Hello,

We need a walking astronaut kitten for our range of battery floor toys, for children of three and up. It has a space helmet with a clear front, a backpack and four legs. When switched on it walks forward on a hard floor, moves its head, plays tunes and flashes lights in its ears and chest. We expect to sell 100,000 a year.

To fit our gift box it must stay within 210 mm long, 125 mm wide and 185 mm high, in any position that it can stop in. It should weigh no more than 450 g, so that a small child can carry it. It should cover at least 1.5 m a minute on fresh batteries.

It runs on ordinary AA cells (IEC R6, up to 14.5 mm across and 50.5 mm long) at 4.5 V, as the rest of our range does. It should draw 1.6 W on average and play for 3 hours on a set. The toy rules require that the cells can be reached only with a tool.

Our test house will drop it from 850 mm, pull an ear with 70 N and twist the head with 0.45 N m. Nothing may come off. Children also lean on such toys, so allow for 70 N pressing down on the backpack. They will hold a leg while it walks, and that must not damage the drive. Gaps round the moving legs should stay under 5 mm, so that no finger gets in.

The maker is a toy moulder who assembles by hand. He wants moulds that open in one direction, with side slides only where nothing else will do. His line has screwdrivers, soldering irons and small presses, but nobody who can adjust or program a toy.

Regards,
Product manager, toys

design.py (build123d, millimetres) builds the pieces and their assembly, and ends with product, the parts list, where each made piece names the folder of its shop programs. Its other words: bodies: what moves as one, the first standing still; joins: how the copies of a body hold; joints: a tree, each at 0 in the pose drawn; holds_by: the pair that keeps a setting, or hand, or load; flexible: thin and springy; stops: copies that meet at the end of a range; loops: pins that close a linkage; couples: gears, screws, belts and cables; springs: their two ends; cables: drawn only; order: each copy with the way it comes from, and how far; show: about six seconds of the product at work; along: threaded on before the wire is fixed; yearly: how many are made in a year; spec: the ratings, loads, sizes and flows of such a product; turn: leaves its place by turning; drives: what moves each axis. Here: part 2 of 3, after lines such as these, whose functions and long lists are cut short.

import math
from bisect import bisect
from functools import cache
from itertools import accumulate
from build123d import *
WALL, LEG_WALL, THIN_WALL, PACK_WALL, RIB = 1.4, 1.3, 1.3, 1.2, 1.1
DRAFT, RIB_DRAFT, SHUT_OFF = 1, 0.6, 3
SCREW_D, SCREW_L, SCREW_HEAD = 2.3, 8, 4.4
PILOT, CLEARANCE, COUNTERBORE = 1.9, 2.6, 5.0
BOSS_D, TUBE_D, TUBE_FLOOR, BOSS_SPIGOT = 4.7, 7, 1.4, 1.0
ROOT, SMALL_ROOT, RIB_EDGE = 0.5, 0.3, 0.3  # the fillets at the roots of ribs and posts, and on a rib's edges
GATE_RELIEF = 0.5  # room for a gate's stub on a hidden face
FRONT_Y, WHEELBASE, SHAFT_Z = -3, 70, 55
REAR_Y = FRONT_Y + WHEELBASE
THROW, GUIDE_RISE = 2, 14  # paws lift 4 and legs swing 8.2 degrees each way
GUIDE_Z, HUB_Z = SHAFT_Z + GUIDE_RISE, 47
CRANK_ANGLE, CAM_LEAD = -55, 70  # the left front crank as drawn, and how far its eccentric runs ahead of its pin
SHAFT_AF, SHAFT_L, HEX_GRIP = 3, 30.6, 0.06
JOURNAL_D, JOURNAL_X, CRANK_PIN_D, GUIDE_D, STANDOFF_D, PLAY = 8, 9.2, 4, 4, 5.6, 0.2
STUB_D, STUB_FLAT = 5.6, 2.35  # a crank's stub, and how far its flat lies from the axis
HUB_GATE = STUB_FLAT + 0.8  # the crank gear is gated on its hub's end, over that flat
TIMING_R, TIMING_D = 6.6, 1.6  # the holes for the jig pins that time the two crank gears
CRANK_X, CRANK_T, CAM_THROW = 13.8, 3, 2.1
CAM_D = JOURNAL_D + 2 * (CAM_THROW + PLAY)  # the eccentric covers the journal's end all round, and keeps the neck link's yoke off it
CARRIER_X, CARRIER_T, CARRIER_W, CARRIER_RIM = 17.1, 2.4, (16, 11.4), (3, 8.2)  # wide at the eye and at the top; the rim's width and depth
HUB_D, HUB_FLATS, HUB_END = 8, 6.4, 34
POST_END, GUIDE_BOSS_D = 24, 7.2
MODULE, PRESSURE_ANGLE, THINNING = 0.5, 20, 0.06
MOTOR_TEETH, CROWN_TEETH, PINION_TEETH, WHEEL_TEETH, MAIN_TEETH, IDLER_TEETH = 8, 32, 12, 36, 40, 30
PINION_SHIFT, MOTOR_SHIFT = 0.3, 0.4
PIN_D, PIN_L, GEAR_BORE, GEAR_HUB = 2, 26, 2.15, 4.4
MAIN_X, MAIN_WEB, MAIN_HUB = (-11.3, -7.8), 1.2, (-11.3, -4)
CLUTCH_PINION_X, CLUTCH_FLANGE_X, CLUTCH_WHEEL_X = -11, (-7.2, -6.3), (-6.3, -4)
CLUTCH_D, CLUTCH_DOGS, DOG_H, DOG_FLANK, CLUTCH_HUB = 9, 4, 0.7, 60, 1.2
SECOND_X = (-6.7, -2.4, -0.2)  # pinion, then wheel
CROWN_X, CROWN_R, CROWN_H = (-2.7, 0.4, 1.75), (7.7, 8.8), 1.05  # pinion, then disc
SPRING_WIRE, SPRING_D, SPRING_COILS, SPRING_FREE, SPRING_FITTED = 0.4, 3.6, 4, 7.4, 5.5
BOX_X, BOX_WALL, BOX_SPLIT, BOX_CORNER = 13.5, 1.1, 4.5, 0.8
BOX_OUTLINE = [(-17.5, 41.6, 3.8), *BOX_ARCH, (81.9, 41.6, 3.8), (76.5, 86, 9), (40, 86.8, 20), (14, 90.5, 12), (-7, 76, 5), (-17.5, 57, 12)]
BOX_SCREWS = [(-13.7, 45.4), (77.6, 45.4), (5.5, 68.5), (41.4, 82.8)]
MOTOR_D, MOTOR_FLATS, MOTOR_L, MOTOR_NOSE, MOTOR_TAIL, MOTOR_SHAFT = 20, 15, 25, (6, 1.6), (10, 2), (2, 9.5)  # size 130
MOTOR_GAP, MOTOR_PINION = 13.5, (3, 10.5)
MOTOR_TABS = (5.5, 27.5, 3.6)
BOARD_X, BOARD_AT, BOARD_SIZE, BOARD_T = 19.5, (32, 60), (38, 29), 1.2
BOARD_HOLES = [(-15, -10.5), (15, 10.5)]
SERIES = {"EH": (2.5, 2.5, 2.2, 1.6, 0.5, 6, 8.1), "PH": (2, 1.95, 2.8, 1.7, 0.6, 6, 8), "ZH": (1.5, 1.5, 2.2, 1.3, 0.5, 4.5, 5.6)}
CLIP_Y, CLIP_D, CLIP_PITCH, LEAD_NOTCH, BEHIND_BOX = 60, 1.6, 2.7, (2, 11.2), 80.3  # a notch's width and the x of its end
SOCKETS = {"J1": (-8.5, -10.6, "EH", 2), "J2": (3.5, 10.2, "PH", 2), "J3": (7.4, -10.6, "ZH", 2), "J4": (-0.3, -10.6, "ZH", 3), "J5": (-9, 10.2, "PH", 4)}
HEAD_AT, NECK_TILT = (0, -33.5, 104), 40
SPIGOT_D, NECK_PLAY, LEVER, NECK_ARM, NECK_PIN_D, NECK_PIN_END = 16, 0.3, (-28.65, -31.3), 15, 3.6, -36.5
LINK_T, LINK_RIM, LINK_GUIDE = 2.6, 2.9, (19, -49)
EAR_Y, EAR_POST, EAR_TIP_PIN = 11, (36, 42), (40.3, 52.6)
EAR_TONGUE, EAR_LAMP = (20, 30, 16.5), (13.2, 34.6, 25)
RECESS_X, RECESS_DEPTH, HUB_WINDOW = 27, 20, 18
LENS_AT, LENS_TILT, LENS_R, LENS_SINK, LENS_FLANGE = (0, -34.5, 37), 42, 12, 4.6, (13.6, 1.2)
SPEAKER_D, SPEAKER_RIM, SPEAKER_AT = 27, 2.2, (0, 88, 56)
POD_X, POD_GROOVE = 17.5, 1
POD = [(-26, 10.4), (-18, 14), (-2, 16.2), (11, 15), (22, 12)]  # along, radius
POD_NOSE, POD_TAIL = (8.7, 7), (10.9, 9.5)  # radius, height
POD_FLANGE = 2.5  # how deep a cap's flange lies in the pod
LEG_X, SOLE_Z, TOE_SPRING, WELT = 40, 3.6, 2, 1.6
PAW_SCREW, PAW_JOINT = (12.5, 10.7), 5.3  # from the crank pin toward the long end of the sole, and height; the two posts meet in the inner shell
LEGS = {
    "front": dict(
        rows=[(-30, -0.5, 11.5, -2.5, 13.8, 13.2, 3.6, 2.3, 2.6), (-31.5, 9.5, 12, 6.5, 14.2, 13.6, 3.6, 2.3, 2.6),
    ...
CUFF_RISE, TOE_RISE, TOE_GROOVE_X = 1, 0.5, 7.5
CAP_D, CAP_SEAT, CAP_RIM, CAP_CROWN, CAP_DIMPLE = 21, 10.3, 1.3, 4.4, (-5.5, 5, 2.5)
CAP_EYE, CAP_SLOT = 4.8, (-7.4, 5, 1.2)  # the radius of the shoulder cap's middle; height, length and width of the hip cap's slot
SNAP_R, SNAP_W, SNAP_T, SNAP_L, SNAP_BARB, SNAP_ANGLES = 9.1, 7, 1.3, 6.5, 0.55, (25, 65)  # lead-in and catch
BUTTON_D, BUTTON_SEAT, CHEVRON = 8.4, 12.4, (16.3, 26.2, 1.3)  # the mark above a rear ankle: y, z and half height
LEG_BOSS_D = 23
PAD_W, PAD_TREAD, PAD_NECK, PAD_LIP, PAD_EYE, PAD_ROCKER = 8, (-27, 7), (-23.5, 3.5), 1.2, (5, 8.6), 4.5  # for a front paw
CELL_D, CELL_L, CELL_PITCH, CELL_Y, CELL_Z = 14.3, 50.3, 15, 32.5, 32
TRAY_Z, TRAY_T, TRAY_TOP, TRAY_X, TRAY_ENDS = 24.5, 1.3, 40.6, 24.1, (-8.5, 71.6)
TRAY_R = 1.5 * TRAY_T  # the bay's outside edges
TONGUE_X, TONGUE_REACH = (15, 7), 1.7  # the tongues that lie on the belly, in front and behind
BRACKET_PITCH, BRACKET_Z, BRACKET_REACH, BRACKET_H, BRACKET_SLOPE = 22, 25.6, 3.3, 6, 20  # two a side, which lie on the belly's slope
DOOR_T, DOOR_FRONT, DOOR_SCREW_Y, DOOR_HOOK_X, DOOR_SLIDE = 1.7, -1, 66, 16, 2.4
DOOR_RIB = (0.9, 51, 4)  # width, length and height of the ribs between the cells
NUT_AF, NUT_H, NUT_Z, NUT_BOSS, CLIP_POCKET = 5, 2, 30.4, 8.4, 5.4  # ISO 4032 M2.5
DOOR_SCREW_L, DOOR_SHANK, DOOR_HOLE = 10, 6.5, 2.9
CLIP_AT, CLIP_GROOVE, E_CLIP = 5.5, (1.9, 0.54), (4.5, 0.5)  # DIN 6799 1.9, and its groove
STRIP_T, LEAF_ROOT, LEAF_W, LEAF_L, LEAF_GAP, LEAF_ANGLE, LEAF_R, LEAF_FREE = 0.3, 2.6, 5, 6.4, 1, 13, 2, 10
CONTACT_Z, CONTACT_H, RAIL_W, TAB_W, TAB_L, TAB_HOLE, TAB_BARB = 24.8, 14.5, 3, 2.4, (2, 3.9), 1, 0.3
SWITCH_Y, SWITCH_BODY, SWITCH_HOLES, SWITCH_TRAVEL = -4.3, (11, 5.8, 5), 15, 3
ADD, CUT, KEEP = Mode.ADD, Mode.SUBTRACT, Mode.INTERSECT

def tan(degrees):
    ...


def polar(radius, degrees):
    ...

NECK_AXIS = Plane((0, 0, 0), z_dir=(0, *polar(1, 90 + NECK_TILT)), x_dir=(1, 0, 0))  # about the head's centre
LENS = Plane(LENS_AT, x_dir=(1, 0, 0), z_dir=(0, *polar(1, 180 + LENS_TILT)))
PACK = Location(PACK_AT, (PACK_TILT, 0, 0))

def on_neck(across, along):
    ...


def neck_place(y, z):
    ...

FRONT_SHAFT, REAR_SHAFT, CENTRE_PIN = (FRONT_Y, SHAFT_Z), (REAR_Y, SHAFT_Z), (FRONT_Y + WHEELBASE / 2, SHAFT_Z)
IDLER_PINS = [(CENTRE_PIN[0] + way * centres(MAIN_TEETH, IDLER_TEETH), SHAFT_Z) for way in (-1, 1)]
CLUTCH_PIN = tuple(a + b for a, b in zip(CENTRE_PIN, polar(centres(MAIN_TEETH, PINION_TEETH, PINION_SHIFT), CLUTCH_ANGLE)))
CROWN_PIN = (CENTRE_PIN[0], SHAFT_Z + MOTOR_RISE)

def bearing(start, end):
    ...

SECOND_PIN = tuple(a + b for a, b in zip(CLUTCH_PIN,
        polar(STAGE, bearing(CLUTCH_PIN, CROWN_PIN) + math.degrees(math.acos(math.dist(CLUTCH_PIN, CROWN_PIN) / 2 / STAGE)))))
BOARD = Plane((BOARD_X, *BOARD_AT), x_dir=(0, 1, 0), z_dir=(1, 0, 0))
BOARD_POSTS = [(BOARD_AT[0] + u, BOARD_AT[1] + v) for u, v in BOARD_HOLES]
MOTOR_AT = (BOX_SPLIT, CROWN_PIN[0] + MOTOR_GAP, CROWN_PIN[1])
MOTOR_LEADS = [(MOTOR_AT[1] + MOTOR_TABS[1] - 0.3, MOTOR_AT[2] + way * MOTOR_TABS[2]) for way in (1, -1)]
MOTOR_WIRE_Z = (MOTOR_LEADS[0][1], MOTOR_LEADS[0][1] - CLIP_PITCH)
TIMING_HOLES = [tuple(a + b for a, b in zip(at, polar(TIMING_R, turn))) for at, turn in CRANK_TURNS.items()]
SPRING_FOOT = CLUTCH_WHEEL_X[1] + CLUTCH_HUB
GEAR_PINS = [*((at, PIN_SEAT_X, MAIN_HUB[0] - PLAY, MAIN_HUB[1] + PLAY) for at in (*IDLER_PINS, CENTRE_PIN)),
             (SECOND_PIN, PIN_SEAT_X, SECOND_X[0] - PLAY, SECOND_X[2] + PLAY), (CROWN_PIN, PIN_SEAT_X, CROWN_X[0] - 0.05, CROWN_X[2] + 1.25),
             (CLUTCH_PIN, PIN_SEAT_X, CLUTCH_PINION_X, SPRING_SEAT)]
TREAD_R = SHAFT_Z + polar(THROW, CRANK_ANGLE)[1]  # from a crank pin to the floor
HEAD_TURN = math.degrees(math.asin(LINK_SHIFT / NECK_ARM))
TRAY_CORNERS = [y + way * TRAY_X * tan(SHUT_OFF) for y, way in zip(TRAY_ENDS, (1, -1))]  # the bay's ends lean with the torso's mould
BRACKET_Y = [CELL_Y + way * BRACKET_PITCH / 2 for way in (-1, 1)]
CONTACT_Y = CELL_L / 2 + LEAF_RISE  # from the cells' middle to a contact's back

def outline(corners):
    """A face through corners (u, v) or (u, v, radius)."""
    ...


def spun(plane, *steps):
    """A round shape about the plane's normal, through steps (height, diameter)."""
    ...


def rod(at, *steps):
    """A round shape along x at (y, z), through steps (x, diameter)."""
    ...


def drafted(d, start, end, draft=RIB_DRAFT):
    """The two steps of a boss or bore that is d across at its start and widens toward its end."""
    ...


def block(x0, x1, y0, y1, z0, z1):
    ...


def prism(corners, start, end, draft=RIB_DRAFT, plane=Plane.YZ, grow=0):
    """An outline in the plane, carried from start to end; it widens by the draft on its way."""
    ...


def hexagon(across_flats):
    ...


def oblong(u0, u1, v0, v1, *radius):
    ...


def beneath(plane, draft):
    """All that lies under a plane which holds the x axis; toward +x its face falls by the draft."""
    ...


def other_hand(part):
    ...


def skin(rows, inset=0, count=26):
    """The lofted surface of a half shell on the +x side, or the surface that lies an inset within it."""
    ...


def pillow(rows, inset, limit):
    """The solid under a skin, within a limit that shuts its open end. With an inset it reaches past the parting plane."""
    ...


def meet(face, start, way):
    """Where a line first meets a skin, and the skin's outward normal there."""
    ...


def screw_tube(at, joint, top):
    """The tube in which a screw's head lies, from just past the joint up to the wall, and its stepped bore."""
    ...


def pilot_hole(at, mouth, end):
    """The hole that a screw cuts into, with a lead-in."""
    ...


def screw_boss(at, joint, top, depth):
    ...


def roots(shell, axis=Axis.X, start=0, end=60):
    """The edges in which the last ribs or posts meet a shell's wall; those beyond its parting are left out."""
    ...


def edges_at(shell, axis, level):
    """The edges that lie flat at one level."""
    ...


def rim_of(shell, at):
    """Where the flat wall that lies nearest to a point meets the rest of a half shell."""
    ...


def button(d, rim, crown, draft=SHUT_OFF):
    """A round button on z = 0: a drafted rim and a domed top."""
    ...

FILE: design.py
def pod_cap(radius, height):
    with BuildPart() as p:
        with BuildSketch(Plane.XZ):
            for inset, mode in ((0, ADD), (THIN_WALL, CUT)):
                with BuildSketch(Plane.XY, mode=mode):
                    with BuildLine():
                        Spline((radius - inset - 0.1, 0.4), ((radius - inset) * 0.68, (height - inset) * 0.73),
                               (0, height - inset), tangents=((-0.1, 1), (-1, 0)))
                        flange = [] if inset else [(radius + 1, -POD_FLANGE), (radius + 1, 1 - POD_FLANGE), (radius, 1 - POD_FLANGE)]
                        Polyline((0, height - inset), (0, -POD_FLANGE),
                                 *(flange or [(radius - inset + 0.1, -POD_FLANGE)]), (radius - inset - 0.1, 0.4))
                    make_face()
        revolve(axis=Axis.Z)
        split(bisect_by=Plane.YZ.offset(radius + 1 - GATE_RELIEF), keep=Keep.BOTTOM)
    return p.part


def make_pod_nose():
    return pod_cap(*POD_NOSE)


def make_pod_tail():
    return pod_cap(*POD_TAIL)


# ---- Legs: x from the seam, y from the crank pin, z from the floor

def sole(end, inset=0):
    """The sole rises toward the end that lies far from the crank; the pad under it keeps it off the floor."""
    return Plane((0, 0, SOLE_Z + inset), x_dir=(1, 0, 0), z_dir=(0, *polar(1, 90 + LEGS[end]["spring"])))


def leg_rows(end, inner):
    return [(*r[:4], r[4 + inner], r[6 + inner], r[8]) for r in LEGS[end]["rows"]]


def leg_skin(end, inner, inset=0):
    top = block(-20, 70, -60, 60, -30, 80).cut(beneath(sole(end, max(inset, 0)), -DRAFT)).solids()[0]
    return pillow(leg_rows(end, inner), inset, top)


def pad_notch(end):
    start, stop = sorted(v * math.copysign(1, -LEGS[end]["spring"]) for v in PAD_NECK)
    return sole(end) * prism(oblong(start - 0.05, stop + 0.05, -3, LEG_WALL + 0.6), PAD_W / 2 + 0.1, -1, SHUT_OFF)


def cap_windows(end, wall=0):
    """The two windows in a cap's seat, down which its hooks pass."""
    level, half, inner = HUB_Z + LEGS[end]["cap"], SNAP_W / 2 + 0.15 + wall, SNAP_R - SNAP_T - SNAP_BARB - PLAY + wall / 3
    span = (CAP_SEAT - SNAP_L, CAP_SEAT) if wall else (CAP_SEAT + 0.1, CAP_SEAT - SNAP_L - 0.1)
    return [prism(oblong(-half, half, level + way * inner, level + way * (SNAP_R + wall)), *span) for way in (1, -1)]


def chevron():
    y, z, half = CHEVRON
    point, normal = meet(skin(tuple(leg_rows("rear", False))), (0, y, z), (1, 0, 0))
    mark = [(0.35, 0), (0.35 - 1.6 * half, half), (-0.35 - 1.6 * half, half), (-0.35, 0), (-0.35 - 1.6 * half, -half), (0.35 - 1.6 * half, -half)]
    return prism(mark, -0.3, 0.5, 15, Plane(point, x_dir=Vector(0, 0, 1).cross(normal), z_dir=normal))


def toe_grooves(end, inner):
    # Each outer one has one steep flank and one that runs with the mould's pull
    face, (middle, top) = skin(tuple(leg_rows(end, inner)), -TOE_RISE), LEGS[end]["toes"]
    grooves = []
    for x, out in ((0.1, 0), (TOE_GROOVE_X, 1)):
        sections = []
        for z, deep in ((SOLE_Z - 1.5, 0.8), (middle, 0.8), (top, 0.7), (top + 3, -0.2)):
            y = min(point.Y for point, _ in face.find_intersection_points(Axis((x, -50, z), (0, 1, 0)))) + deep
            corners = [(x, y), (x + 4, y + 0.25), (x - 1.6, y - 3.2)] if out else [(-0.3, y + 0.1), (2, y - 1.6), (-0.3, y - 1.6)]
            sections.append(Wire.make_polygon([(*c, z) for c in corners]))
        grooves.append(Solid.make_loft(sections))
    return grooves


def leg_shell(end, inner):
    leg, hub, cap = LEGS[end], (0, HUB_Z), (0, HUB_Z + LEGS[end]["cap"])
    boss_face, socket_floor = LEG_X - RECESS_X - 0.5, LEG_X - HUB_END
    hub_joint, ring = socket_floor - THIN_WALL, BUTTON_SEAT - inner * 0.8
    paw_post, paw_hole = screw_tube(leg["screw"], PAW_JOINT, 16) if inner else screw_boss(leg["screw"], -PAW_JOINT, 16, 16)
    _, hub_hole = screw_tube(hub, -hub_joint, CAP_SEAT)
    with BuildPart() as room:  # all inner features
        add(leg_skin(end, inner, LEG_WALL))
        fillet(rim_of(room, (PAD_W, leg["screw"][0], SOLE_Z + LEG_WALL)), LEG_WALL / 2)
        if inner:
            add(rod(hub, *drafted(LEG_BOSS_D - 3.4, boss_face - LEG_WALL, 3, DRAFT)))
            add(rod(hub, *drafted(HUB_D + 3, hub_joint, 16, DRAFT)), mode=CUT)
            fillet(edges_at(room, Axis.X, boss_face - LEG_WALL), LEG_WALL / 2)
        else:
            add([rod(cap, *drafted(CAP_D + 2, CAP_SEAT - LEG_WALL, 16, 20)), rod(hub, *drafted(TUBE_D, -hub_joint, 16)),
                 *cap_windows(end, LEG_WALL)], mode=CUT)
        add([paw_post, rod(leg["button"], *drafted(BUTTON_D + 1.6, ring - LEG_WALL, 16, 20))], mode=CUT)
    with BuildPart() as p:
        add(leg_skin(end, inner))
        add(leg_skin(end, inner, -CUFF_RISE).intersect(prism(leg["cuff"], 18, -1, 1.5)).solids())
        foot, _, (toe_y, toe_z) = leg["toe_cap"]
        with BuildSketch(Plane.YZ.offset(-1)):  # the toe cap, and the welt round the sole
            with BuildLine():
                ThreePointArc(*leg["toe_cap"])
                Polyline((toe_y, toe_z), (toe_y - 12, toe_z), (toe_y - 12, foot[1]), foot)
            make_face()
            add(outline([(toe_y - 10, 0), (40, 0), *((y, SOLE_Z + WELT + y * tan(leg["spring"])) for y in (40, toe_y - 10))]))
        add(extrude(amount=20, mode=Mode.PRIVATE).intersect(leg_skin(end, inner, -TOE_RISE)).solids())
        add(rod(leg["button"], (5, BUTTON_D + 5), (ring, BUTTON_D + 3.8), (ring + 0.7, BUTTON_D + 2.4)))
        if inner:
            add(rod(hub, *drafted(LEG_BOSS_D, boss_face, 4.5, DRAFT)))
        add(room.part, mode=CUT)
        add([*toe_grooves(end, inner), pad_notch(end), rod(leg["button"], (ring, BUTTON_D + 0.1), (ring + 5, BUTTON_D + 0.8))], mode=CUT)
        add(Plane.YZ.offset(ring - 0.1) * Pos(leg["button"]) * button(BUTTON_D - 1.2, 0.8, 1.5, 10))
        if inner:
            add(hub_key(socket_floor, boss_face + 1, 0.05), mode=CUT)
            add([rod(hub, (0, CLEARANCE), (socket_floor + 1, CLEARANCE)), rod(hub, (boss_face - 0.5, HUB_FLATS), (boss_face + 0.1, HUB_D + 1))],
                mode=CUT)
        else:
            add([post.intersect(block(-10, 0, -50, 50, 0, 80)).solids()[0] for post in (rod(hub, *drafted(TUBE_D, -hub_joint, 16)), paw_post)])
            add([hub_hole, rod(cap, (CAP_SEAT, CAP_D + 0.15), (16, CAP_D + 0.8)), *cap_windows(end), *([chevron()] if end == "rear" else [])], mode=CUT)
        add(paw_hole, mode=CUT)
    return p.part


def hub_key(start, end, play=0):
    """The carrier's hub, round with two flats, which is narrowest at its start."""
    key = rod((0, HUB_Z), *drafted(HUB_D + 2 * play, start, end))
    return key.intersect(prism(oblong(-HUB_FLATS / 2 - play, HUB_FLATS / 2 + play, HUB_Z - 10, HUB_Z + 10), start, end)).solids()[0]


@cache
def make_front_outer_left():
    return leg_shell("front", False)


@cache
def make_front_inner_right():
    return leg_shell("front", True)


@cache
def make_rear_outer_left():
    return leg_shell("rear", False)


@cache
def make_rear_inner_right():
    return leg_shell("rear", True)


def make_front_outer_right():
    return other_hand(make_front_outer_left())


def make_front_inner_left():
    return other_hand(make_front_inner_right())


def make_rear_outer_right():
    return other_hand(make_rear_outer_left())


def make_rear_inner_left():
    return other_hand(make_rear_inner_right())


def snap_hook():
    """It bends 0.5 on its way in, a strain of 2.3%."""
    lead, catch = SNAP_ANGLES
    crest = -SNAP_L - SNAP_BARB / tan(catch)
    tip = crest - 0.2 - SNAP_BARB / tan(lead)
    side = [(SNAP_R - SNAP_T, 1), (SNAP_R, 1), (SNAP_R, -SNAP_L), (SNAP_R + SNAP_BARB, crest), (SNAP_R + SNAP_BARB, crest - 0.2),
            (SNAP_R, tip), (SNAP_R - SNAP_T + 0.15, tip)]
    return prism(side, -SNAP_W, SNAP_W, 0, Plane.XZ).intersect(prism(oblong(0, CAP_D, -SNAP_W / 2, SNAP_W / 2), 1, tip - 1, -RIB_DRAFT, Plane.XY)).solids()[0]


def leg_cap(end):
    """It covers the leg's screw and lies sunk in its seat, where only a blade gets under it. Its peg lets it in one way up."""
    with BuildPart() as p:
        add(button(CAP_D, CAP_RIM, CAP_CROWN))
        add(Pos(0, 0, -0.3) * button(CAP_D - 3, 0.5, CAP_CROWN - 1.2), mode=CUT)
        with PolarLocations(0, 2):
            add(snap_hook())
        with Locations((-LEGS[end]["cap"], 0)):
            add(spun(Plane.XY, (-2, COUNTERBORE - 0.6), (-1.6, COUNTERBORE - 0.1), (CAP_CROWN - 1.3, COUNTERBORE)))
            add(spun(Plane.XY, (-2, 2.9), (CAP_CROWN - 2, 2.8)), mode=CUT)
    return p.part


def engraved(marks):
    """What a mark takes out of a cap's dome."""
    return marks.cut(Pos(0, 0, -0.3) * button(CAP_D + 0.3, CAP_RIM - 0.1, CAP_CROWN))


def make_shoulder_cap():
    with BuildSketch(Plane.XY.offset(1)) as line:  # across the cap, and over the top of its middle
        Circle(CAP_EYE + 0.3)
        split(bisect_by=Plane.YZ)
        Rectangle(0.6, 2 * CAP_D)
        Circle(CAP_EYE - 0.3, mode=CUT)
    with BuildPart() as p:
        add(leg_cap("front"))
        add(engraved(Solid.extrude(line.face(), (0, 0, CAP_CROWN))), mode=CUT)
    return p.part


def make_hip_cap():
    at, long, wide = CAP_SLOT
    with BuildPart() as p:
        add(leg_cap("rear"))
        add(Pos(CAP_DIMPLE) * spun(Plane.XY, (0, 1.2), (2.5, 2.4)), mode=CUT)
        add(engraved(prism(oblong(at - wide / 2, at + wide / 2, -long / 2, long / 2, 0.5), 1, CAP_CROWN, SHUT_OFF, Plane.XY)), mode=CUT)
    return p.part


def make_sole_pad():
    """For a front paw, or a rear one turned round. The post of the paw's screw passes through its eye, so it can't be pulled out.

    The tread is an arc about the crank pin, which runs on straight to the toe and the heel..
    """
    (eye_y, eye_z), (bore, lug) = LEGS["front"]["screw"], PAD_EYE

    def section(x):
        less = abs(x) * tan(RIB_DRAFT)
        half, (reach, drop), top = lug / 2 - less, polar(TREAD_R - less, 90 - PAD_ROCKER), LEG_WALL + 1.2 - less
        sides = []
        for way, end, neck in zip((-1, 1), PAD_TREAD, PAD_NECK):
            end, neck = end - way * less, neck - way * less
            steps = [(end, -less), (neck, -less), (neck, LEG_WALL + 0.1 + less), (neck + way * PAD_LIP, LEG_WALL + 0.1 + less),
                     (neck + way * PAD_LIP, top), (neck - way * (PAD_LIP - 2 * less), top), (neck - way * 2 * (PAD_LIP - less), LEG_WALL - less),
                     (eye_y + way * (half + 0.6), LEG_WALL - less)]
            sides.append([(x, way * reach, SHAFT_Z - drop), (x, end, SHAFT_Z - drop + (abs(end) - reach) * tan(PAD_ROCKER)),
                          *(sole("front").from_local_coords((x, *step)) for step in steps), (x, eye_y + way * half, eye_z)])
        toe, heel = sides
        return Wire([Edge.make_three_point_arc(toe[0], (x, 0, SHAFT_Z - TREAD_R + less), heel[0]), *Wire.make_polygon(heel, close=False).edges(),
                     Edge.make_three_point_arc(heel[-1], (x, eye_y, eye_z + half), toe[-1]), *Wire.make_polygon(toe[::-1], close=False).edges()])
    with BuildPart() as p:
        add(Solid.make_loft([section(x) for x in (-PAD_W / 2, 0, PAD_W / 2)], ruled=True))
        add(rod((eye_y, eye_z), (-PAD_W / 2, bore + 0.1), (0, bore), (PAD_W / 2, bore + 0.1)), mode=CUT)
    return p.part


# ---- Gear train, each gear about the x axis and at its place along it

def half_tooth(teeth, shift, radius):
    """Half the angle that an involute tooth fills at a radius, in radians."""
    base, angle = MODULE * teeth / 2 * math.cos(math.radians(PRESSURE_ANGLE)), math.radians(PRESSURE_ANGLE)
    roll = math.acos(min(base / radius, 1))
    return (math.pi / 2 + 2 * shift * math.tan(angle) - THINNING / MODULE) / teeth + math.tan(angle) - angle - math.tan(roll) + roll


def toothed(teeth, start, end, shift=0):
    """Involute teeth; a shifted pinion's tips are shortened to keep their land."""
    pitch = MODULE * teeth / 2
    root, tip = pitch - MODULE * (1.25 - shift), pitch + MODULE * (1 + shift - shift * 0.6)
    foot = max(pitch * polar(1, PRESSURE_ANGLE)[0], root)
    foot = root if foot - root < 0.2 else foot
    edges = []
    for k in range(teeth):
        def at(radius, side, k=k):
            return (start, *polar(radius, 360 * k / teeth + side * math.degrees(half_tooth(teeth, shift, radius))))
        edges += [Edge.make_three_point_arc(at(foot, side), at((foot + tip) / 2, side), at(tip, side)) for side in (-1, 1)]
        edges += [Edge.make_line(at(root, side), at(foot, side)) for side in (-1, 1) if foot > root]
        edges += [Edge.make_line(at(tip, -1), at(tip, 1)), Edge.make_line(at(root, 1), at(root, -1, k + 1))]
    return Solid.extrude(Face(Wire(edges)), (end - start, 0, 0))


AXIS = (0, 0)


def gear_bore(start, end, d=GEAR_BORE):
    return rod(AXIS, (start, d + 0.4), (start + 0.3, d), (end - 0.3, d), (end, d + 0.4))


def hex_seat(mouth, end):
    """A hexagonal hole that grips the crankshaft, with a lead-in."""
    corners, way = hexagon(SHAFT_AF - HEX_GRIP), math.copysign(1, end - mouth)
    return [prism(corners, mouth, end, 0), prism(corners, mouth + 0.4 * way, mouth, 25)]


def main_wheel(teeth, hub, web, mouth):
    """A wheel of the last stage: a rim that is hollow from its web to one face, and a hub."""
    with BuildPart() as p:
        add(toothed(teeth, *MAIN_X))
        add(rod(AXIS, *drafted(MODULE * (teeth - 2.5) - 3, web, mouth, 3)), mode=CUT)
        add(hub)
    return p.part


def loose_wheel(teeth):
    with BuildPart() as p:
        add(main_wheel(teeth, rod(AXIS, *drafted(GEAR_HUB, *MAIN_HUB[::-1], DRAFT)), MAIN_X[0] + MAIN_WEB, MAIN_X[1]))
        add(gear_bore(*MAIN_HUB), mode=CUT)
    return p.part


def make_centre_gear():
    return loose_wheel(MAIN_TEETH)


def make_idler():
    return loose_wheel(IDLER_TEETH)


def stub(start, end, play=0):
    """A crank's stub, narrowest at its start. Its flat lies parallel to the throw, so that a shaft's two cranks fit only opposed."""
    body = rod(AXIS, *drafted(STUB_D + 2 * play, start, end))
    return body.intersect(prism(oblong(-STUB_D, STUB_D, -STUB_D, STUB_FLAT + play), start, end)).solids()[0]


def make_crank_gear():
    """Its hub is the journal in both walls of the gearbox, and the two cranks are keyed in its ends and stop on them."""
    web, seat_end = MAIN_X[1] - MAIN_WEB, -2
    with BuildPart() as p:
        add(main_wheel(MAIN_TEETH, rod(AXIS, (-CRANK_X, JOURNAL_D - 0.7), *drafted(JOURNAL_D - 0.08, 0.3 - CRANK_X, web), (MAIN_X[1], JOURNAL_D),
                                       *drafted(JOURNAL_D - 0.08, CRANK_X - 0.3, MAIN_X[1])[::-1], (CRANK_X, JOURNAL_D - 0.7)), web, MAIN_X[0]))
        add([stub(web, -CRANK_X, 0.05), stub(JOURNAL_X - PLAY, CRANK_X, 0.05), stub(seat_end, JOURNAL_X - PLAY, -0.15)], mode=CUT)
        add([*hex_seat(seat_end, web), rod((TIMING_R, 0), (web - 1, TIMING_D), (MAIN_X[1], TIMING_D))], mode=CUT)
    return p.part


def dogs(play=0):
    """Under too much torque their flanks lift the wheel against its spring; the pinion, whose teeth bear three times the force, stays put."""
    foot, top, land = CLUTCH_FLANGE_X[1] - 0.1, CLUTCH_FLANGE_X[1] + DOG_H + play, 0.2
    base = land + (top - foot) * tan(DOG_FLANK)
    section = [(foot, -base), (top, -land), (top, land), (foot, base)]
    return [Rot(360 * k / CLUTCH_DOGS, 0, 0) * prism(section, GEAR_HUB / 2 + 0.3 - play, CLUTCH_D / 2 - 0.3 + play, 0, Plane.XY)
            for k in range(CLUTCH_DOGS)]


def make_clutch_pinion():
    with BuildPart() as p:
        add(toothed(PINION_TEETH, CLUTCH_PINION_X, CLUTCH_FLANGE_X[0], PINION_SHIFT))
        add([rod(AXIS, (CLUTCH_FLANGE_X[0], CLUTCH_D), (CLUTCH_FLANGE_X[1], CLUTCH_D)), *dogs()])
        add(gear_bore(CLUTCH_PINION_X, CLUTCH_FLANGE_X[1]), mode=CUT)
    return p.part


def make_clutch_wheel():
    start, end = CLUTCH_WHEEL_X
    with BuildPart() as p:
        add([toothed(WHEEL_TEETH, start, end), rod(AXIS, (end, GEAR_HUB), (SPRING_FOOT, GEAR_HUB))])
        add([*dogs(0.04), gear_bore(start, SPRING_FOOT)], mode=CUT)
    return p.part


def make_second_gear():
    start, step, end = SECOND_X
    with BuildPart() as p:
        add([toothed(PINION_TEETH, start, step, PINION_SHIFT), toothed(WHEEL_TEETH, step, end)])
        add(gear_bore(start, end), mode=CUT)
    return p.part


def crown_tooth():
    """At each radius it is the rack that fits the motor's pinion there."""
    sections = []
    for r in CROWN_R:
        rolling = r * MOTOR_TEETH / CROWN_TEETH
        slope = math.tan(math.acos(MODULE * MOTOR_TEETH / 2 * polar(1, PRESSURE_ANGLE)[0] / rolling))
        half = rolling * (math.pi / MOTOR_TEETH - half_tooth(MOTOR_TEETH, MOTOR_SHIFT, rolling)) - THINNING
        foot, tip = ((x, half + (BOX_SPLIT - x - rolling) * slope) for x in (CROWN_X[2], CROWN_X[2] + CROWN_H))
        sections.append(Wire.make_polygon([(x, r, side * w) for (x, w), side in ((foot, -1), (tip, -1), (tip, 1), (foot, 1))]))
    return Solid.make_loft(sections, ruled=True)


def make_crown_gear():
    start, step, face = CROWN_X
    with BuildPart() as p:
        add([toothed(PINION_TEETH, start, step, PINION_SHIFT),
             rod(AXIS, (step, 2 * CROWN_R[1] + 0.3), (face, 2 * CROWN_R[1] + 0.3), (face, GEAR_HUB), (face + 1, GEAR_HUB))])
        add([Rot(360 * k / CROWN_TEETH, 0, 0) * crown_tooth() for k in range(CROWN_TEETH)])
        add(gear_bore(start, face + 1), mode=CUT)
    return p.part


def make_motor_pinion():
    with BuildPart() as p:
        add(toothed(MOTOR_TEETH, *MOTOR_PINION, MOTOR_SHIFT))
        add(rod(AXIS, (MOTOR_PINION[0], MOTOR_SHAFT[0] + 0.2), (MOTOR_PINION[0] + 0.3, MOTOR_SHAFT[0] - 0.05),
                (MOTOR_SHAFT[1], MOTOR_SHAFT[0] - 0.05), (MOTOR_SHAFT[1], 1), (MOTOR_PINION[1], 1)), mode=CUT)  # the shaft's end stops on the step
    return p.part


def make_clutch_spring():
    with BuildPart() as p:
        with BuildSketch():
            Circle(SPRING_D / 2)
            Circle(SPRING_D / 2 - SPRING_WIRE, mode=CUT)
        extrude(amount=SPRING_FITTED)
    return p.part


def make_crankshaft():
    with BuildPart() as p:
        with BuildSketch(Plane.YZ):
            RegularPolygon(SHAFT_AF / 2, 6, major_radius=False, rotation=30)
        extrude(amount=SHAFT_L / 2, both=True)
    return p.part


def make_crank():
    """Stub, web and pin. The web is an eccentric, and the front left one works the neck link."""
    face, end = CRANK_X + CRANK_T, CARRIER_X + CARRIER_T + PLAY
    with BuildPart() as p:
        add(stub(JOURNAL_X, CRANK_X))
        add(rod(AXIS, (JOURNAL_X, STUB_D - 0.6), (JOURNAL_X + 1, STUB_D + 1.4), (CRANK_X, STUB_D + 1.4)), mode=KEEP)
        add(rod(polar(CAM_THROW, CAM_LEAD), (CRANK_X, CAM_D), (face - 0.3, CAM_D - 0.05), (face, CAM_D - 0.6)))
        add(rod((THROW, 0), (face, CRANK_PIN_D), (end - 0.4, CRANK_PIN_D - 0.06), (end, CRANK_PIN_D - 0.7)))
        add([*hex_seat(JOURNAL_X, SHAFT_L / 2 + 0.2), rod((THROW, 0), (face - 0.2, 1.5), (end, 1.6))], mode=CUT)
        # The stub of the crank gear's gate lies free in this pocket.
        add(prism(oblong(-1.3, 1.3, STUB_FLAT + 0.05, HUB_GATE + 1.5, 0.4), CRANK_X + 2 * GATE_RELIEF, CRANK_X, DRAFT), mode=CUT)
    return p.part

def make_carrier():
    """The eye rides on the crank pin, the slot slides on the gearbox's post, and the hub carries the leg.

    The rim bears the leg's overhang, and slides on the torso's wall, which keeps the carrier on its crank.
    """
    (rim, depth), face, run = CARRIER_RIM, CARRIER_X + CARRIER_T, THROW + 0.3
    (half, narrow), foot, top = (wide / 2 for wide in CARRIER_W), HUB_Z - HUB_D / 2 - 0.6, GUIDE_Z + run + 4.6
    side = [(HUB_FLATS / 2, foot, 3.6), (half + 0.4, SHAFT_Z - 1, 10), (narrow, GUIDE_Z - 2, 10), (narrow, top, 4)]
    inside = [(HUB_FLATS / 2 - 0.4, HUB_Z), (half - rim, SHAFT_Z - 1), (TUBE_D / 2 + 0.5, GUIDE_Z - 4), (TUBE_D / 2 + 0.5, top + 1)]
    with BuildPart() as p:
        add(prism([*side, *((-y, *rest) for y, *rest in side[::-1])], CARRIER_X + depth, CARRIER_X))
        add(prism([*inside, *((-y, z) for y, z in inside[::-1])], face, CARRIER_X + depth + 1), mode=CUT)
        with BuildSketch(Plane.XZ):
            Polygon((face, top - 2), (face, top + 1), (CARRIER_X + depth, top + 1), (CARRIER_X + depth, GUIDE_Z - 6), align=None)
        extrude(amount=2 * half, both=True, mode=CUT)
        with BuildSketch(Plane.YZ.offset(CARRIER_X)):
            with Locations((0, GUIDE_Z)):
                SlotCenterToCenter(2 * run, GUIDE_D + PLAY, rotation=90)
            with Locations((0, SHAFT_Z)):
                Circle((CRANK_PIN_D + PLAY) / 2)
        extrude(amount=CARRIER_T, mode=CUT)
        add(hub_key(HUB_END, face))
        add(rod((0, HUB_Z), *drafted(3.4, HUB_END - SCREW_L + 1, CARRIER_X), (CARRIER_X - 1, 3.6)), mode=CUT)
        add(pilot_hole((0, HUB_Z), HUB_END, HUB_END - SCREW_L), mode=CUT)
    return p.part


def make_neck_link():
    """A yoke on the eccentric, guided by two posts; its notch takes the pin of the neck's lever. y runs across the neck and z along it."""
    (yoke_y, yoke_z), post, horn = neck_place(*FRONT_SHAFT), neck_place(FRONT_Y, GUIDE_Z), NECK_PIN_D / 2 + LINK_RIM
    side, run, top = CAM_D / 2 + LINK_RIM, 2 * CAM_THROW + 0.4, LEVER[1] - 0.6
    end, low = LINK_GUIDE[0] + 7, LINK_GUIDE[1] - 4.6
    with BuildPart() as p:
        with BuildSketch(Plane.YZ.offset(CRANK_X)):
            add(outline([(yoke_y - side, yoke_z - side - CAM_THROW, 7), (yoke_y + side, yoke_z - side - CAM_THROW, 7),
                         (yoke_y + side, low, 2), (end, low, 4), (end, low + 9, 4),
                         (post[0] + 7, NECK_PIN_END - 1.2, 4), (horn, NECK_PIN_END - 1.2, 1), (horn, top, 1),
                         (-horn, top, 1), (-horn, post[1] + 2, 3), (yoke_y - side, yoke_z + side, 6)]))
            with Locations((yoke_y, yoke_z)):
                SlotCenterToCenter(run, CAM_D + PLAY, rotation=90, mode=CUT)
            with Locations(post):
                SlotCenterToCenter(run, STANDOFF_D + PLAY, mode=CUT)
            with Locations(LINK_GUIDE):
                SlotCenterToCenter(run, GUIDE_D + PLAY, mode=CUT)
            add(outline(oblong(-NECK_PIN_D / 2 - 0.08, NECK_PIN_D / 2 + 0.08, NECK_PIN_END - 0.4, top + 2, 0.5)), mode=CUT)
        extrude(amount=LINK_T)
    return p.part


# ---- Gearbox, split on the motor's axis

def box_body(side, inset=0):
    return prism(BOX_OUTLINE, BOX_SPLIT - side * 0.4 * inset, side * (BOX_X - inset), -DRAFT, grow=-inset)


def lead_notches():
    """They are open to the split, so that the motor is laid in with its leads and plug on."""
    wide, end = LEAD_NOTCH
    return [prism(oblong(y + 1.5, BEHIND_BOX + 1, z - wide / 2, z + wide / 2), end, BOX_SPLIT - 1, SHUT_OFF) for y, z in MOTOR_LEADS]


def gearbox_half(side):
    floor, (_, front, level) = side * (BOX_X - BOX_WALL), MOTOR_AT
    joint, motor = BOX_SPLIT + BOSS_SPIGOT, Plane(MOTOR_AT, x_dir=(1, 0, 0), z_dir=(0, 1, 0))
    top_y, top_z = BOX_SCREWS[-1]
    cross_ribs = [prism(oblong(y, y + 1.3, level - MOTOR_D / 2 + 2, level + 14), BOX_SPLIT - side, floor + side)
                  for y in ([front - 1.5] if side > 0 else [front - 1.5, front + MOTOR_L + 0.2])]  # at the motor's ends
    with BuildPart() as room:
        add(box_body(side, BOX_WALL))
        add([*(rod(at, *drafted(TUBE_D if side > 0 else 5.8, BOX_SPLIT - side, floor + side)) for at in BOX_SCREWS), *cross_ribs,
             block(-BOX_X, BOX_X, top_y, front - 1, top_z, top_z + 4)], mode=CUT)  # the top post is joined to wall and rib
        fillet(roots(room, Axis.X, -BOX_X, BOX_X).filter_by(lambda edge: abs((edge % 0.5).X) > 0.9), BOX_CORNER)
        fillet(edges_at(room, Axis.X, floor), BOX_WALL / 2)
        add([*(rod(at, *drafted(GEAR_HUB - 0.2, high if side > 0 else low, floor + side)) for at, _, low, high in GEAR_PINS),
             *(rod(at, *drafted(JOURNAL_D + 2.6, side * (JOURNAL_X + 0.6), floor + side, 2)) for at in (FRONT_SHAFT, REAR_SHAFT))], mode=CUT)
        fillet(roots(room, Axis.X, floor - 0.1, floor + 0.1), ROOT)
        if side < 0:  # the motor's cradle
            add(prism(oblong(front - 1, front + MOTOR_L - 7, level - RIB / 2, level + RIB / 2), BOX_SPLIT - MOTOR_FLATS / 2 - 0.1, floor - 1), mode=CUT)
            fillet(roots(room, Axis.X, -BOX_X, BOX_SPLIT - MOTOR_FLATS / 2 - 1), ROOT)
    with BuildPart() as p:
        add(box_body(side))
        fillet(edges_at(p, Axis.X, side * BOX_X), 1.5 * BOX_WALL)
        for y in (FRONT_Y, REAR_Y):  # posts that guide the carriers and carry the gearbox
            steps = (BOX_X - 1, STANDOFF_D), (CARRIER_X - PLAY, STANDOFF_D - 0.06), (CARRIER_X - PLAY,
                    GUIDE_D), (POST_END - 0.5, GUIDE_D - 0.15), (POST_END, GUIDE_D - 0.9)
            add(rod((y, GUIDE_Z), *((side * x, d) for x, d in steps)))
            fillet(p.edges(Select.NEW), SMALL_ROOT)
        if side > 0:
            add([rod(on_neck(*LINK_GUIDE), (BOX_X - 1, GUIDE_D), (CARRIER_X - 0.4, GUIDE_D - 0.08), (CARRIER_X, GUIDE_D - 0.8)),
                 *(rod(at, *drafted(BOSS_D + 0.4, BOARD_X, BOX_X - 1, DRAFT)) for at in BOARD_POSTS)])
            fillet(p.edges(Select.NEW), SMALL_ROOT)
            # Clips for the motor's leads
            add([rod((CLIP_Y, MOTOR_WIRE_Z[0] + (0.5 - k) * CLIP_PITCH), *drafted(CLIP_D, CRANK_X + CRANK_T, BOX_X - 1)) for k in range(3)])
        else:
            add([rod(at, *drafted(GEAR_HUB + 0.4, start - 1.4, -BOX_X + 1, DRAFT)) for at, start, _, _ in GEAR_PINS])
            # A fin keeps the door's nut in its pocket.
            add(prism(oblong(DOOR_SCREW_Y + 1.6, DOOR_SCREW_Y + 1.6 + RIB, NUT_Z + NUT_H + 0.8, BOX_OUTLINE[0][1] + 0.6), -NUT_AF / 2, BOX_SPLIT))
        add(room.part, mode=CUT)
        if side > 0:
            add([rod(at, *drafted(GEAR_HUB - 0.2, high, BOX_SPLIT)) for at, _, _, high in GEAR_PINS])
            add([screw_tube(at, joint, BOX_X)[1] for at in BOX_SCREWS], mode=CUT)
            add([rod(at, *drafted(PIN_D + 0.14, start + PIN_L + 0.3, high + 0.3), (high - 0.1, PIN_D + 0.8)) for at, start, _, high in GEAR_PINS],
                mode=CUT)
            add([pilot_hole(at, BOARD_X, floor - 1) for at in BOARD_POSTS], mode=CUT)
            add(lead_notches(), mode=CUT)
        else:
            add([rod(at, (BOX_SPLIT - 1, BOSS_D), (joint - 0.3, BOSS_D), (joint, BOSS_D - 0.5)) for at in BOX_SCREWS])
            add([pilot_hole(at, joint, floor + 2) for at in BOX_SCREWS], mode=CUT)
            add([rod(at, (start, PIN_D - 0.03), (low - 0.4, PIN_D - 0.03), (low + 0.1, PIN_D + 0.6)) for at, start, low, _ in GEAR_PINS], mode=CUT)
            add([rod(at, (floor + 0.1, TIMING_D), (-BOX_X, TIMING_D)) for at in TIMING_HOLES], mode=CUT)
        add([rod(at, (side * JOURNAL_X, JOURNAL_D + 0.15), (side * (BOX_X - 0.4), JOURNAL_D + PLAY), (side * (BOX_X + 0.1), JOURNAL_D + 1))
             for at in (FRONT_SHAFT, REAR_SHAFT)], mode=CUT)
        add([rod((y, GUIDE_Z), (floor - side * 0.1, 3), (side * (CARRIER_X - 1.5), 2.8),
                 (side * (CARRIER_X - 1.5), 1.6), (side * (POST_END - 1.2), 1.4)) for y in (FRONT_Y, REAR_Y)], mode=CUT)
        add(spun(motor, (-2, MOTOR_NOSE[0] + 0.1), (0, MOTOR_NOSE[0] + 0.1), (MOTOR_L, MOTOR_TAIL[0] + 0.1), (MOTOR_L + 2, MOTOR_TAIL[0] + 0.1))
            .cut(block(-20, 20, front + 0.3, front + MOTOR_L - 0.3, 0, 99)), mode=CUT)
    return p.part


def make_gearbox_left():
    return gearbox_half(1)


def make_gearbox_right():
    return gearbox_half(-1)


def make_board():
    with BuildPart() as p:
        with BuildSketch():
            RectangleRounded(*BOARD_SIZE, 1)
            with Locations(*BOARD_HOLES):
                Circle(CLEARANCE / 2, mode=CUT)
        extrude(amount=BOARD_T)
    return p.part


# ---- Battery bay

def upright(x, y, *steps):
    return spun(Plane((x, y, 0), x_dir=(1, 0, 0), z_dir=(0, 0, 1)), *steps)


def tray_box(inset=0):
    wide, long = TRAY_X - 0.2 - inset, CONTACT_Y + TRAY_T - inset
    with BuildPart() as p:
        add(prism(oblong(-wide, wide, CELL_Y - long, CELL_Y + long, TRAY_R + 0.3 - inset), TRAY_TOP - inset, TRAY_Z + 0.2 - inset, RIB_DRAFT, Plane.XY))
        fillet(edges_at(p, Axis.Z, TRAY_TOP - inset), TRAY_R - inset)
    return p.solid()


def contact_place(x, rear):
    """A contact stands against an end wall, with its leaves toward the cells."""
    way = -1 if rear else 1
    return Plane((x, CELL_Y - way * CONTACT_Y, CONTACT_Z), x_dir=(-way, 0, 0), z_dir=(0, way, 0)).location


TERMINALS = [contact_place(CELL_PITCH, False), contact_place(-CELL_PITCH, True)]  # plus, minus
BRIDGES = [contact_place(-CELL_PITCH / 2, False), contact_place(CELL_PITCH / 2, True)]


def on_plate(features, radius):
    """What stands on the tray's plate, with a fillet round its root; the plate is trimmed afterwards."""
    with BuildPart() as p:
        add(block(-TRAY_X - 3, TRAY_X + 3, TRAY_ENDS[0] - 3, TRAY_ENDS[1] + 3, TRAY_Z, TRAY_Z + TRAY_T))
        add(features)
        fillet(p.edges(Select.NEW), radius)
    return p.part


def under_brackets():
    """All that lies under the soles of the tray's left brackets."""
    return beneath(Plane((TRAY_X, 0, BRACKET_Z)), -BRACKET_SLOPE)


def tray_brackets():
    """They set the weight of the cells on the belly beside the legs' scoops, where it is stiff."""
    root, tip, top = TRAY_X - 0.6, TRAY_X + BRACKET_REACH, BRACKET_Z + BRACKET_H
    side = prism([(root, TRAY_Z), (tip, TRAY_Z), (tip, BRACKET_Z + BRACKET_H / 2.5), (root, top)], -TRAY_ENDS[1], 0, 0, Plane.XZ).cut(under_brackets())
    left = [side.intersect(prism(oblong(root - 1, tip + 1, y - TRAY_T / 2, y + TRAY_T / 2), top, TRAY_Z, DRAFT, Plane.XY)).solids()[0] for y in BRACKET_Y]
    return [*left, *(bracket.mirror(Plane.YZ) for bracket in left)]


def make_battery_tray():
    top, ceiling, nut_top = TRAY_Z + TRAY_T, TRAY_TOP - TRAY_T, NUT_Z + NUT_H + 0.4
    with BuildSketch(Plane.XY.offset(TRAY_Z)) as plate:
        right, left = ([(side * (TRAY_X + 0.05), y, 2) for y in TRAY_CORNERS[::side]] for side in (-1, 1))
        add(outline([(0, TRAY_ENDS[0]), *left, (0, TRAY_ENDS[1]), *right]))
        for half, end, way in zip(TONGUE_X, TRAY_ENDS, (-1, 1)):
            add(outline(oblong(-half, half, CELL_Y, end + way * TONGUE_REACH, 1)))
    # The side walls run on as ribs to the plate's ends.
    ribs = [prism(oblong(x - 0.45, x + 0.45, TRAY_CORNERS[0] + 1.2, TRAY_CORNERS[1] - 1.2), top + 5, top - 1, DRAFT, Plane.XY)
            for x in (1 - TRAY_X, TRAY_X - 1)]
    with BuildPart() as p:
        add([on_plate(tray_box(), TRAY_T / 2), on_plate(ribs, ROOT), on_plate(upright(0, DOOR_SCREW_Y, *drafted(NUT_BOSS, nut_top, top - 1, DRAFT)), ROOT)])
        extrude(plate.sketch, TRAY_TOP - TRAY_Z + 1, mode=KEEP)
        add(tray_brackets())
        # Two bars pass a push on the door to the gearbox.
        add([prism(oblong(-10, 10, y - 0.5, y + 0.5), BOX_OUTLINE[0][1] - PLAY, TRAY_TOP, 5, Plane.XY) for y in (CELL_Y - 20, CELL_Y + 20)])
        add(tray_box(TRAY_T), mode=CUT)
        add([prism(oblong(x - 0.5, x + 0.5, CELL_Y - 20, CELL_Y + 20), ceiling - 4, ceiling + 0.1, 2, Plane.XY)
             for x in (-CELL_PITCH / 2, CELL_PITCH / 2)])
        fillet(p.edges(Select.NEW), ROOT)
        # The screw draws its nut down on a floor; under that lies the room in which the screw backs out.
        add(upright(0, DOOR_SCREW_Y, *drafted(CLIP_POCKET, NUT_Z - TRAY_T, TRAY_Z, DRAFT)[::-1], (NUT_Z - TRAY_T, DOOR_HOLE + 0.3),
                    (NUT_Z, DOOR_HOLE + 0.3)), mode=CUT)
        with Locations((0, DOOR_SCREW_Y)):
            add([prism(hexagon(NUT_AF - 0.04), *span, Plane.XY) for span in ((NUT_Z, nut_top, 0), (nut_top - 0.4, nut_top, 30))], mode=CUT)
        with BuildSketch(Plane.XY.offset(TRAY_Z)):
            with Locations((0, SWITCH_Y)):
                Rectangle(3.8 + SWITCH_TRAVEL, 3.6)
                with GridLocations(SWITCH_HOLES, 0, 2, 1):
                    Circle(2.3 / 2)
            with Locations((-DOOR_HOOK_X, DOOR_FRONT - 0.1), (DOOR_HOOK_X, DOOR_FRONT - 0.1)):
                Rectangle(6.4, DOOR_SLIDE + 1.7, align=(Align.CENTER, Align.MIN))
        extrude(amount=TRAY_T, mode=CUT)
        tabs = [*TERMINALS, *(place * Pos(x, 0) for place in BRIDGES for x in (-CELL_PITCH / 2, CELL_PITCH / 2))]
        add([place * block(-TAB_W / 2 - 0.05, TAB_W / 2 + 0.05, CONTACT_H - TRAY_T, CONTACT_H + 3, 0.01, STRIP_T + 0.05) for place in tabs], mode=CUT)
    return p.part


def make_battery_door():
    rear = CELL_Y + CONTACT_Y + TRAY_T
    with BuildPart() as p:
        with BuildSketch(Plane.XY.offset(TRAY_Z)):
            add(outline(oblong(-TRAY_X + 0.2, TRAY_X - 0.2, DOOR_FRONT, rear, 1.5)))
            add(outline([(4 - TRAY_X, rear), (TRAY_X - 4, rear), (5, DOOR_SCREW_Y + 3.6, 4), (-5, DOOR_SCREW_Y + 3.6, 4)]))
            with Locations((0, DOOR_SCREW_Y)):
                Circle(DOOR_HOLE / 2, mode=CUT)
        extrude(amount=-DOOR_T)
        # The ribs keep the cells from bowing the door off its hooks.
        wide, long, high = DOOR_RIB
        add([prism(oblong(x - wide / 2, x + wide / 2, CELL_Y - long / 2, CELL_Y + long / 2), TRAY_Z + high, TRAY_Z - 0.5, RIB_DRAFT, Plane.XY)
             for x in (-CELL_PITCH / 2, CELL_PITCH / 2)])
        fillet(p.edges(Select.NEW), SMALL_ROOT)
        under = TRAY_Z + TRAY_T + 0.1
        with BuildSketch(Plane.YZ):  # hooks
            Polygon((DOOR_FRONT + 1.45, TRAY_Z), (DOOR_FRONT + 1.35, under + 1.2),
                    (DOOR_FRONT - DOOR_SLIDE + 0.2, under + 1.2), (DOOR_FRONT - DOOR_SLIDE + 0.2, under + 0.3),
                    (DOOR_FRONT - DOOR_SLIDE + 1, under), (DOOR_FRONT, under), (DOOR_FRONT, TRAY_Z), align=None)
        hook = extrude(amount=3, both=True, mode=Mode.PRIVATE)
        with Locations((-DOOR_HOOK_X, 0), (DOOR_HOOK_X, 0)):
            add(hook)
    return p.part


def leaf_window(x):
    """The slot round a leaf, in the flat."""
    tip = LEAF_ROOT + math.radians(LEAF_ANGLE) * (LEAF_R + 0.5 * STRIP_T) + LEAF_L
    inner, outer, root = LEAF_W / 2, LEAF_W / 2 + LEAF_GAP, LEAF_ROOT - 0.6
    return [(x + u, v, 0.3) for u, v in ((inner, root), (outer, root), (outer, tip + LEAF_GAP),
            (-outer, tip + LEAF_GAP), (-outer, root), (-inner, root), (-inner, tip), (inner, tip))]


def contact_blank(leaves, tab):
    """A frame round each leaf, which ends under the bay's round corner, and above it a tab whose barbs bite into the tray's slot."""
    margin, half, neck = LEAF_W / 2 + LEAF_GAP + RAIL_W, TAB_W / 2, TRAY_R - TRAY_T
    left, right = leaves[0] - margin, leaves[-1] + margin
    edge = [(half - 0.3, -neck, 0.15), (half + TAB_BARB, 0.6, 0.15), (half, 1.2, 0.15), (half, tab, 0.6)]
    tabs = [(x + side * u, CONTACT_H + v, r) for x in leaves[::-1] for side in (1, -1) for u, v, r in edge[::side]]
    return [(left, 0, 0.6), (right, 0, 0.6), (right, CONTACT_H - neck, 0.6), *tabs, (left, CONTACT_H - neck, 0.6)]


def contact(leaves, tab, eye=False):
    with BuildPart() as p:
        with BuildSketch():
            add(outline(contact_blank(leaves, tab)))
            for x in leaves:
                add([outline(leaf_window(x)), outline(oblong(x - LEAF_W / 2 - 0.1, x + LEAF_W / 2 + 0.1, LEAF_ROOT, LEAF_ROOT + LEAF_L + 1))],
                    mode=CUT)
            if eye:
                with Locations((0, CONTACT_H + tab - TAB_W / 2)):
                    Circle(TAB_HOLE / 2, mode=CUT)
        extrude(amount=STRIP_T)
        for x in leaves:
            root = Plane((x, LEAF_ROOT, STRIP_T / 2), x_dir=(1, 0, 0), z_dir=(0, 1, 0)) * Face.make_rect(LEAF_W, STRIP_T)
            bend = Axis((0, LEAF_ROOT, STRIP_T + LEAF_R), (1, 0, 0))
            revolve(root, bend, LEAF_ANGLE)
            extrude(root.rotate(bend, LEAF_ANGLE), LEAF_L)
    return p.part


def make_terminal_contact():
    return contact([0], TAB_L[1], eye=True)


def make_bridge_contact():
    return contact([-CELL_PITCH / 2, CELL_PITCH / 2], TAB_L[0])


# ---- Bought parts

def turned(*steps):
    with BuildPart() as p:
        add(spun(Plane.XY, *steps))
    return p.part


def cross_screw(head, height, *shank):
    with BuildPart() as p:
        add(turned(*shank, (0, head), (0.5 * height, head), (0.8 * height, 0.86 * head), (height, 0.6 * head)))
        with Locations((0, 0, height)):
            Box(0.5 * head, 0.5, height, mode=CUT)
            Box(0.5, 0.5 * head, height, mode=CUT)
    return p.part


def make_screw():
    return cross_screw(SCREW_HEAD, 1.9, (-SCREW_L, 0.5), (-SCREW_L + 0.8 * SCREW_D, SCREW_D), (0, SCREW_D))


def make_switch_screw():
    return cross_screw(4, 1.6, (-4, 1.5), (-3.75, 2), (0, 2))


def make_door_screw():
    """It backs out 3.8 until its clip meets the door, and the thread is out of the nut after 2.4."""
    root, wide = CLIP_GROOVE
    return cross_screw(5, 2.1, (-DOOR_SCREW_L, root), (0.3 - DOOR_SCREW_L, 2.5), (-CLIP_AT - wide, 2.5), (-CLIP_AT - wide, root),
                       (-CLIP_AT, root), (-CLIP_AT, 2.5), (0, 2.5))


def make_door_clip():
    outside, thick = E_CLIP
    with BuildPart() as p:
        with BuildSketch():
            Circle(outside / 2)
            Circle(CLIP_GROOVE[0] / 2, mode=CUT)
            with Locations((outside / 2, 0)):
                Rectangle(outside, 1.64, mode=CUT)
        extrude(amount=thick)
    return p.part


def make_door_nut():
    with BuildPart() as p:
        with BuildSketch():
            RegularPolygon(NUT_AF / 2, 6, major_radius=False)
            Circle(2.5 / 2, mode=CUT)
        extrude(amount=NUT_H)
        add(turned((0, NUT_AF), (0.3, NUT_AF + 1), (NUT_H - 0.3, NUT_AF + 1), (NUT_H, NUT_AF)), mode=KEEP)
    return p.part


def make_gear_pin():
    return turned((0, PIN_D - 0.4), (0.2, PIN_D), (PIN_L - 0.2, PIN_D), (PIN_L, PIN_D - 0.4))


def make_cell():
    return turned((0, 13.5), (0.5, CELL_D), (48.6, CELL_D), (49.1, 13.5), (49.1, 5.1), (CELL_L, 5.1))


def lamp(d, height):
    with BuildPart() as p:
        add(turned((0, d + 0.8), (1, d + 0.8), (1, d), (height - d / 2, d)))
        with Locations((0, 0, height - d / 2)):
            Sphere(d / 2, arc_size1=0, align=(Align.CENTER, Align.CENTER, Align.MIN))
        with Locations((-1.25, 0, -2), (1.25, 0, -2)):
            Box(0.5, 0.5, 4)
    return p.part


def make_motor():
    """Along x, with its shaft toward +x; the flats face y."""
    across, back, apart = MOTOR_TABS
    with BuildPart() as p:
        add(rod(AXIS, (-MOTOR_L - MOTOR_TAIL[1], MOTOR_TAIL[0]), (-MOTOR_L, MOTOR_TAIL[0]),
                (-MOTOR_L, MOTOR_D), (0, MOTOR_D), (0, MOTOR_NOSE[0]), (MOTOR_NOSE[1], MOTOR_NOSE[0])))
        Box(100, MOTOR_FLATS, 100, mode=KEEP)
        add([block(-MOTOR_L, -back - 0.8, across - 0.2, across + 0.2, z - 0.8, z + 0.8) for z in (-apart, apart)])
        add(rod(AXIS, (-MOTOR_L + 1, MOTOR_SHAFT[0] + 0.06), (5, MOTOR_SHAFT[0] + 0.06)), mode=CUT)
    return p.part


def make_motor_shaft():
    with BuildPart() as p:
        add(rod(AXIS, (-MOTOR_L + 1.05, MOTOR_SHAFT[0]), (MOTOR_SHAFT[1] - 0.2, MOTOR_SHAFT[0]), (MOTOR_SHAFT[1], MOTOR_SHAFT[0] - 0.4)))
    return p.part


def make_speaker():
    with BuildPart() as p:
        add(turned((-2.8, 12.5), (-0.6, 12.5), (0, 15), (0, SPEAKER_D), (SPEAKER_RIM, SPEAKER_D)))
        add(spun(Plane.XY, (0.7, 9), (SPEAKER_RIM, SPEAKER_D - 3)), mode=CUT)
        with Locations((10, -2, -0.3), (10, 2, -0.3)):
            Box(2.5, 2, 0.6)
    return p.part


def connector_block(ref, margin, bottom, top):
    """A layer of a JST connector, about its first pin."""
    *_, series, pins = SOCKETS[ref]
    pitch, ends, behind, before, *_ = SERIES[series]
    return block(-ends + margin, (pins - 1) * pitch + ends - margin, -behind + margin, before - margin, bottom, top)


def connector_key(ref, bottom, top):
    *_, series, pins = SOCKETS[ref]
    pitch, _, behind, *_ = SERIES[series]
    return block(pitch / 4, (pins - 1.25) * pitch, -behind, 0.8 - behind, bottom, top)


def socket(ref):
    *_, wall, high, _ = SERIES[SOCKETS[ref][2]]
    with BuildPart() as p:
        add(connector_block(ref, 0, 0, high))
        add([connector_block(ref, wall, 1.2, high), connector_key(ref, 2, high)], mode=CUT)
    return p.part


def plug(ref):
    *_, wall, high, mated = SERIES[SOCKETS[ref][2]]
    with BuildPart() as p:
        add([connector_block(ref, wall - 0.01, 1.3, high), connector_block(ref, 0.05, high, mated), connector_key(ref, 2.2, high)])
    return p.part


def make_switch():
    long, wide, high = SWITCH_BODY
    with BuildPart() as p:
        add([block(-SWITCH_HOLES / 2 - 2.3, SWITCH_HOLES / 2 + 2.3, -wide / 2, wide / 2, 0, 1),
             block(-long / 2, long / 2, -wide / 2, wide / 2, 0, high)])
        add([block(x - 0.2, x + 0.2, -0.8, 0.8, high, high + 2.5) for x in (-3, 0, 3)])
        add([block(-1.55 - SWITCH_TRAVEL / 2, 1.55 + SWITCH_TRAVEL / 2, -1.55, 1.55, 0, 1),
             block(-2.55 - SWITCH_TRAVEL / 2, 2.55 + SWITCH_TRAVEL / 2, -2.05, 2.05, 0.5, 3)], mode=CUT)
        add([upright(x, 0, (0, 2), (1, 2)) for x in (-SWITCH_HOLES / 2, SWITCH_HOLES / 2)], mode=CUT)
    return p.part


def make_switch_slider():
    with BuildPart() as p:
        add([block(-1.5, 1.5, -1.5, 1.5, -5, 1), block(-2.5, 2.5, -2, 2, 0.5, 3)])
    return p.part


# ---- Places of the copies: in mid stride, with the left front and the right rear paw on the floor

def on_x(x, at, way=1):
    """A place at (y, z) whose z points along x."""
    return Plane((x, *at), x_dir=(0, 1, 0), z_dir=(way, 0, 0)).location


def gear_place(at, turn):
    return Location((0, *at), (turn, 0, 0))


def meshing(at, turn, teeth, mate_at, mate_teeth):
    """The angle at which a gear's teeth lie in the gaps of the gear before it."""
    line = bearing(at, mate_at)
    return line + 180 - (180 - (line - turn) * teeth) / mate_teeth


def swung(y, way):
    back, up = polar(way * THROW, CRANK_ANGLE)
    return Pos(0, y + back, SHAFT_Z + up) * Rot(math.degrees(math.atan2(back, GUIDE_RISE - up)), 0, 0) * Pos(0, 0, -SHAFT_Z)


IDLER_TURN = meshing(FRONT_SHAFT, CRANK_ANGLE, MAIN_TEETH, IDLER_PINS[0], IDLER_TEETH)
CLUTCH_TURN = meshing(CENTRE_PIN, CRANK_ANGLE, MAIN_TEETH, CLUTCH_PIN, PINION_TEETH)
SECOND_TURN = meshing(CLUTCH_PIN, CLUTCH_TURN, WHEEL_TEETH, SECOND_PIN, PINION_TEETH)
CROWN_TURN = meshing(SECOND_PIN, SECOND_TURN, WHEEL_TEETH, CROWN_PIN, PINION_TEETH)
MOTOR = Location(MOTOR_AT, (0, 0, -90))
ROTOR = MOTOR * Rot(-(CROWN_TURN * CROWN_TEETH + 180) / MOTOR_TEETH, 0, 0)
# Each leg: its end, its side, its crankshaft and the way that its crank pin points
LEG_SET = {"left shoulder": ("front", 1, FRONT_Y, 1), "right shoulder": ("front", -1, FRONT_Y, -1),
           "left hip": ("rear", 1, REAR_Y, -1), "right hip": ("rear", -1, REAR_Y, 1)}
LEG_PLACES = [Pos(side * LEG_X, 0) * swung(y, way) for _, side, y, way in LEG_SET.values()]
HEAD = Pos(HEAD_AT) * Location((0, 0, 0), NECK_AXIS.z_dir, HEAD_TURN)
EAR_FRONT, EAR_BACK = HEAD * Pos(0, EAR_Y) * Rot(0, 0, -90), HEAD * Pos(0, EAR_Y) * Rot(0, 0, 90)
EAR_LAMPS = [HEAD * on_x(side * (EAR_LAMP[2] - 1), EAR_LAMP[:2], side) for side in (1, -1)]
CHEST_LAMP = LENS.location * Pos(0, 0, -LENS_SINK - LENS_FLANGE[1] - 2.35)
SPEAKER = Plane(SPEAKER_AT, x_dir=(1, 0, 0), z_dir=(0, 1, 0)).location
CONNECTORS = {ref: BOARD.location * Pos(u, v, BOARD_T) for ref, (u, v, *_) in SOCKETS.items()}
SWITCH = Pos(0, SWITCH_Y, TRAY_Z + TRAY_T)
POD_ENDS = [[PACK * Pos(x, along) * Rot(turn, 0, 0) for x in (POD_X, -POD_X)] for along, turn in ((POD[0][0], 90), (POD[-1][0], -90))]
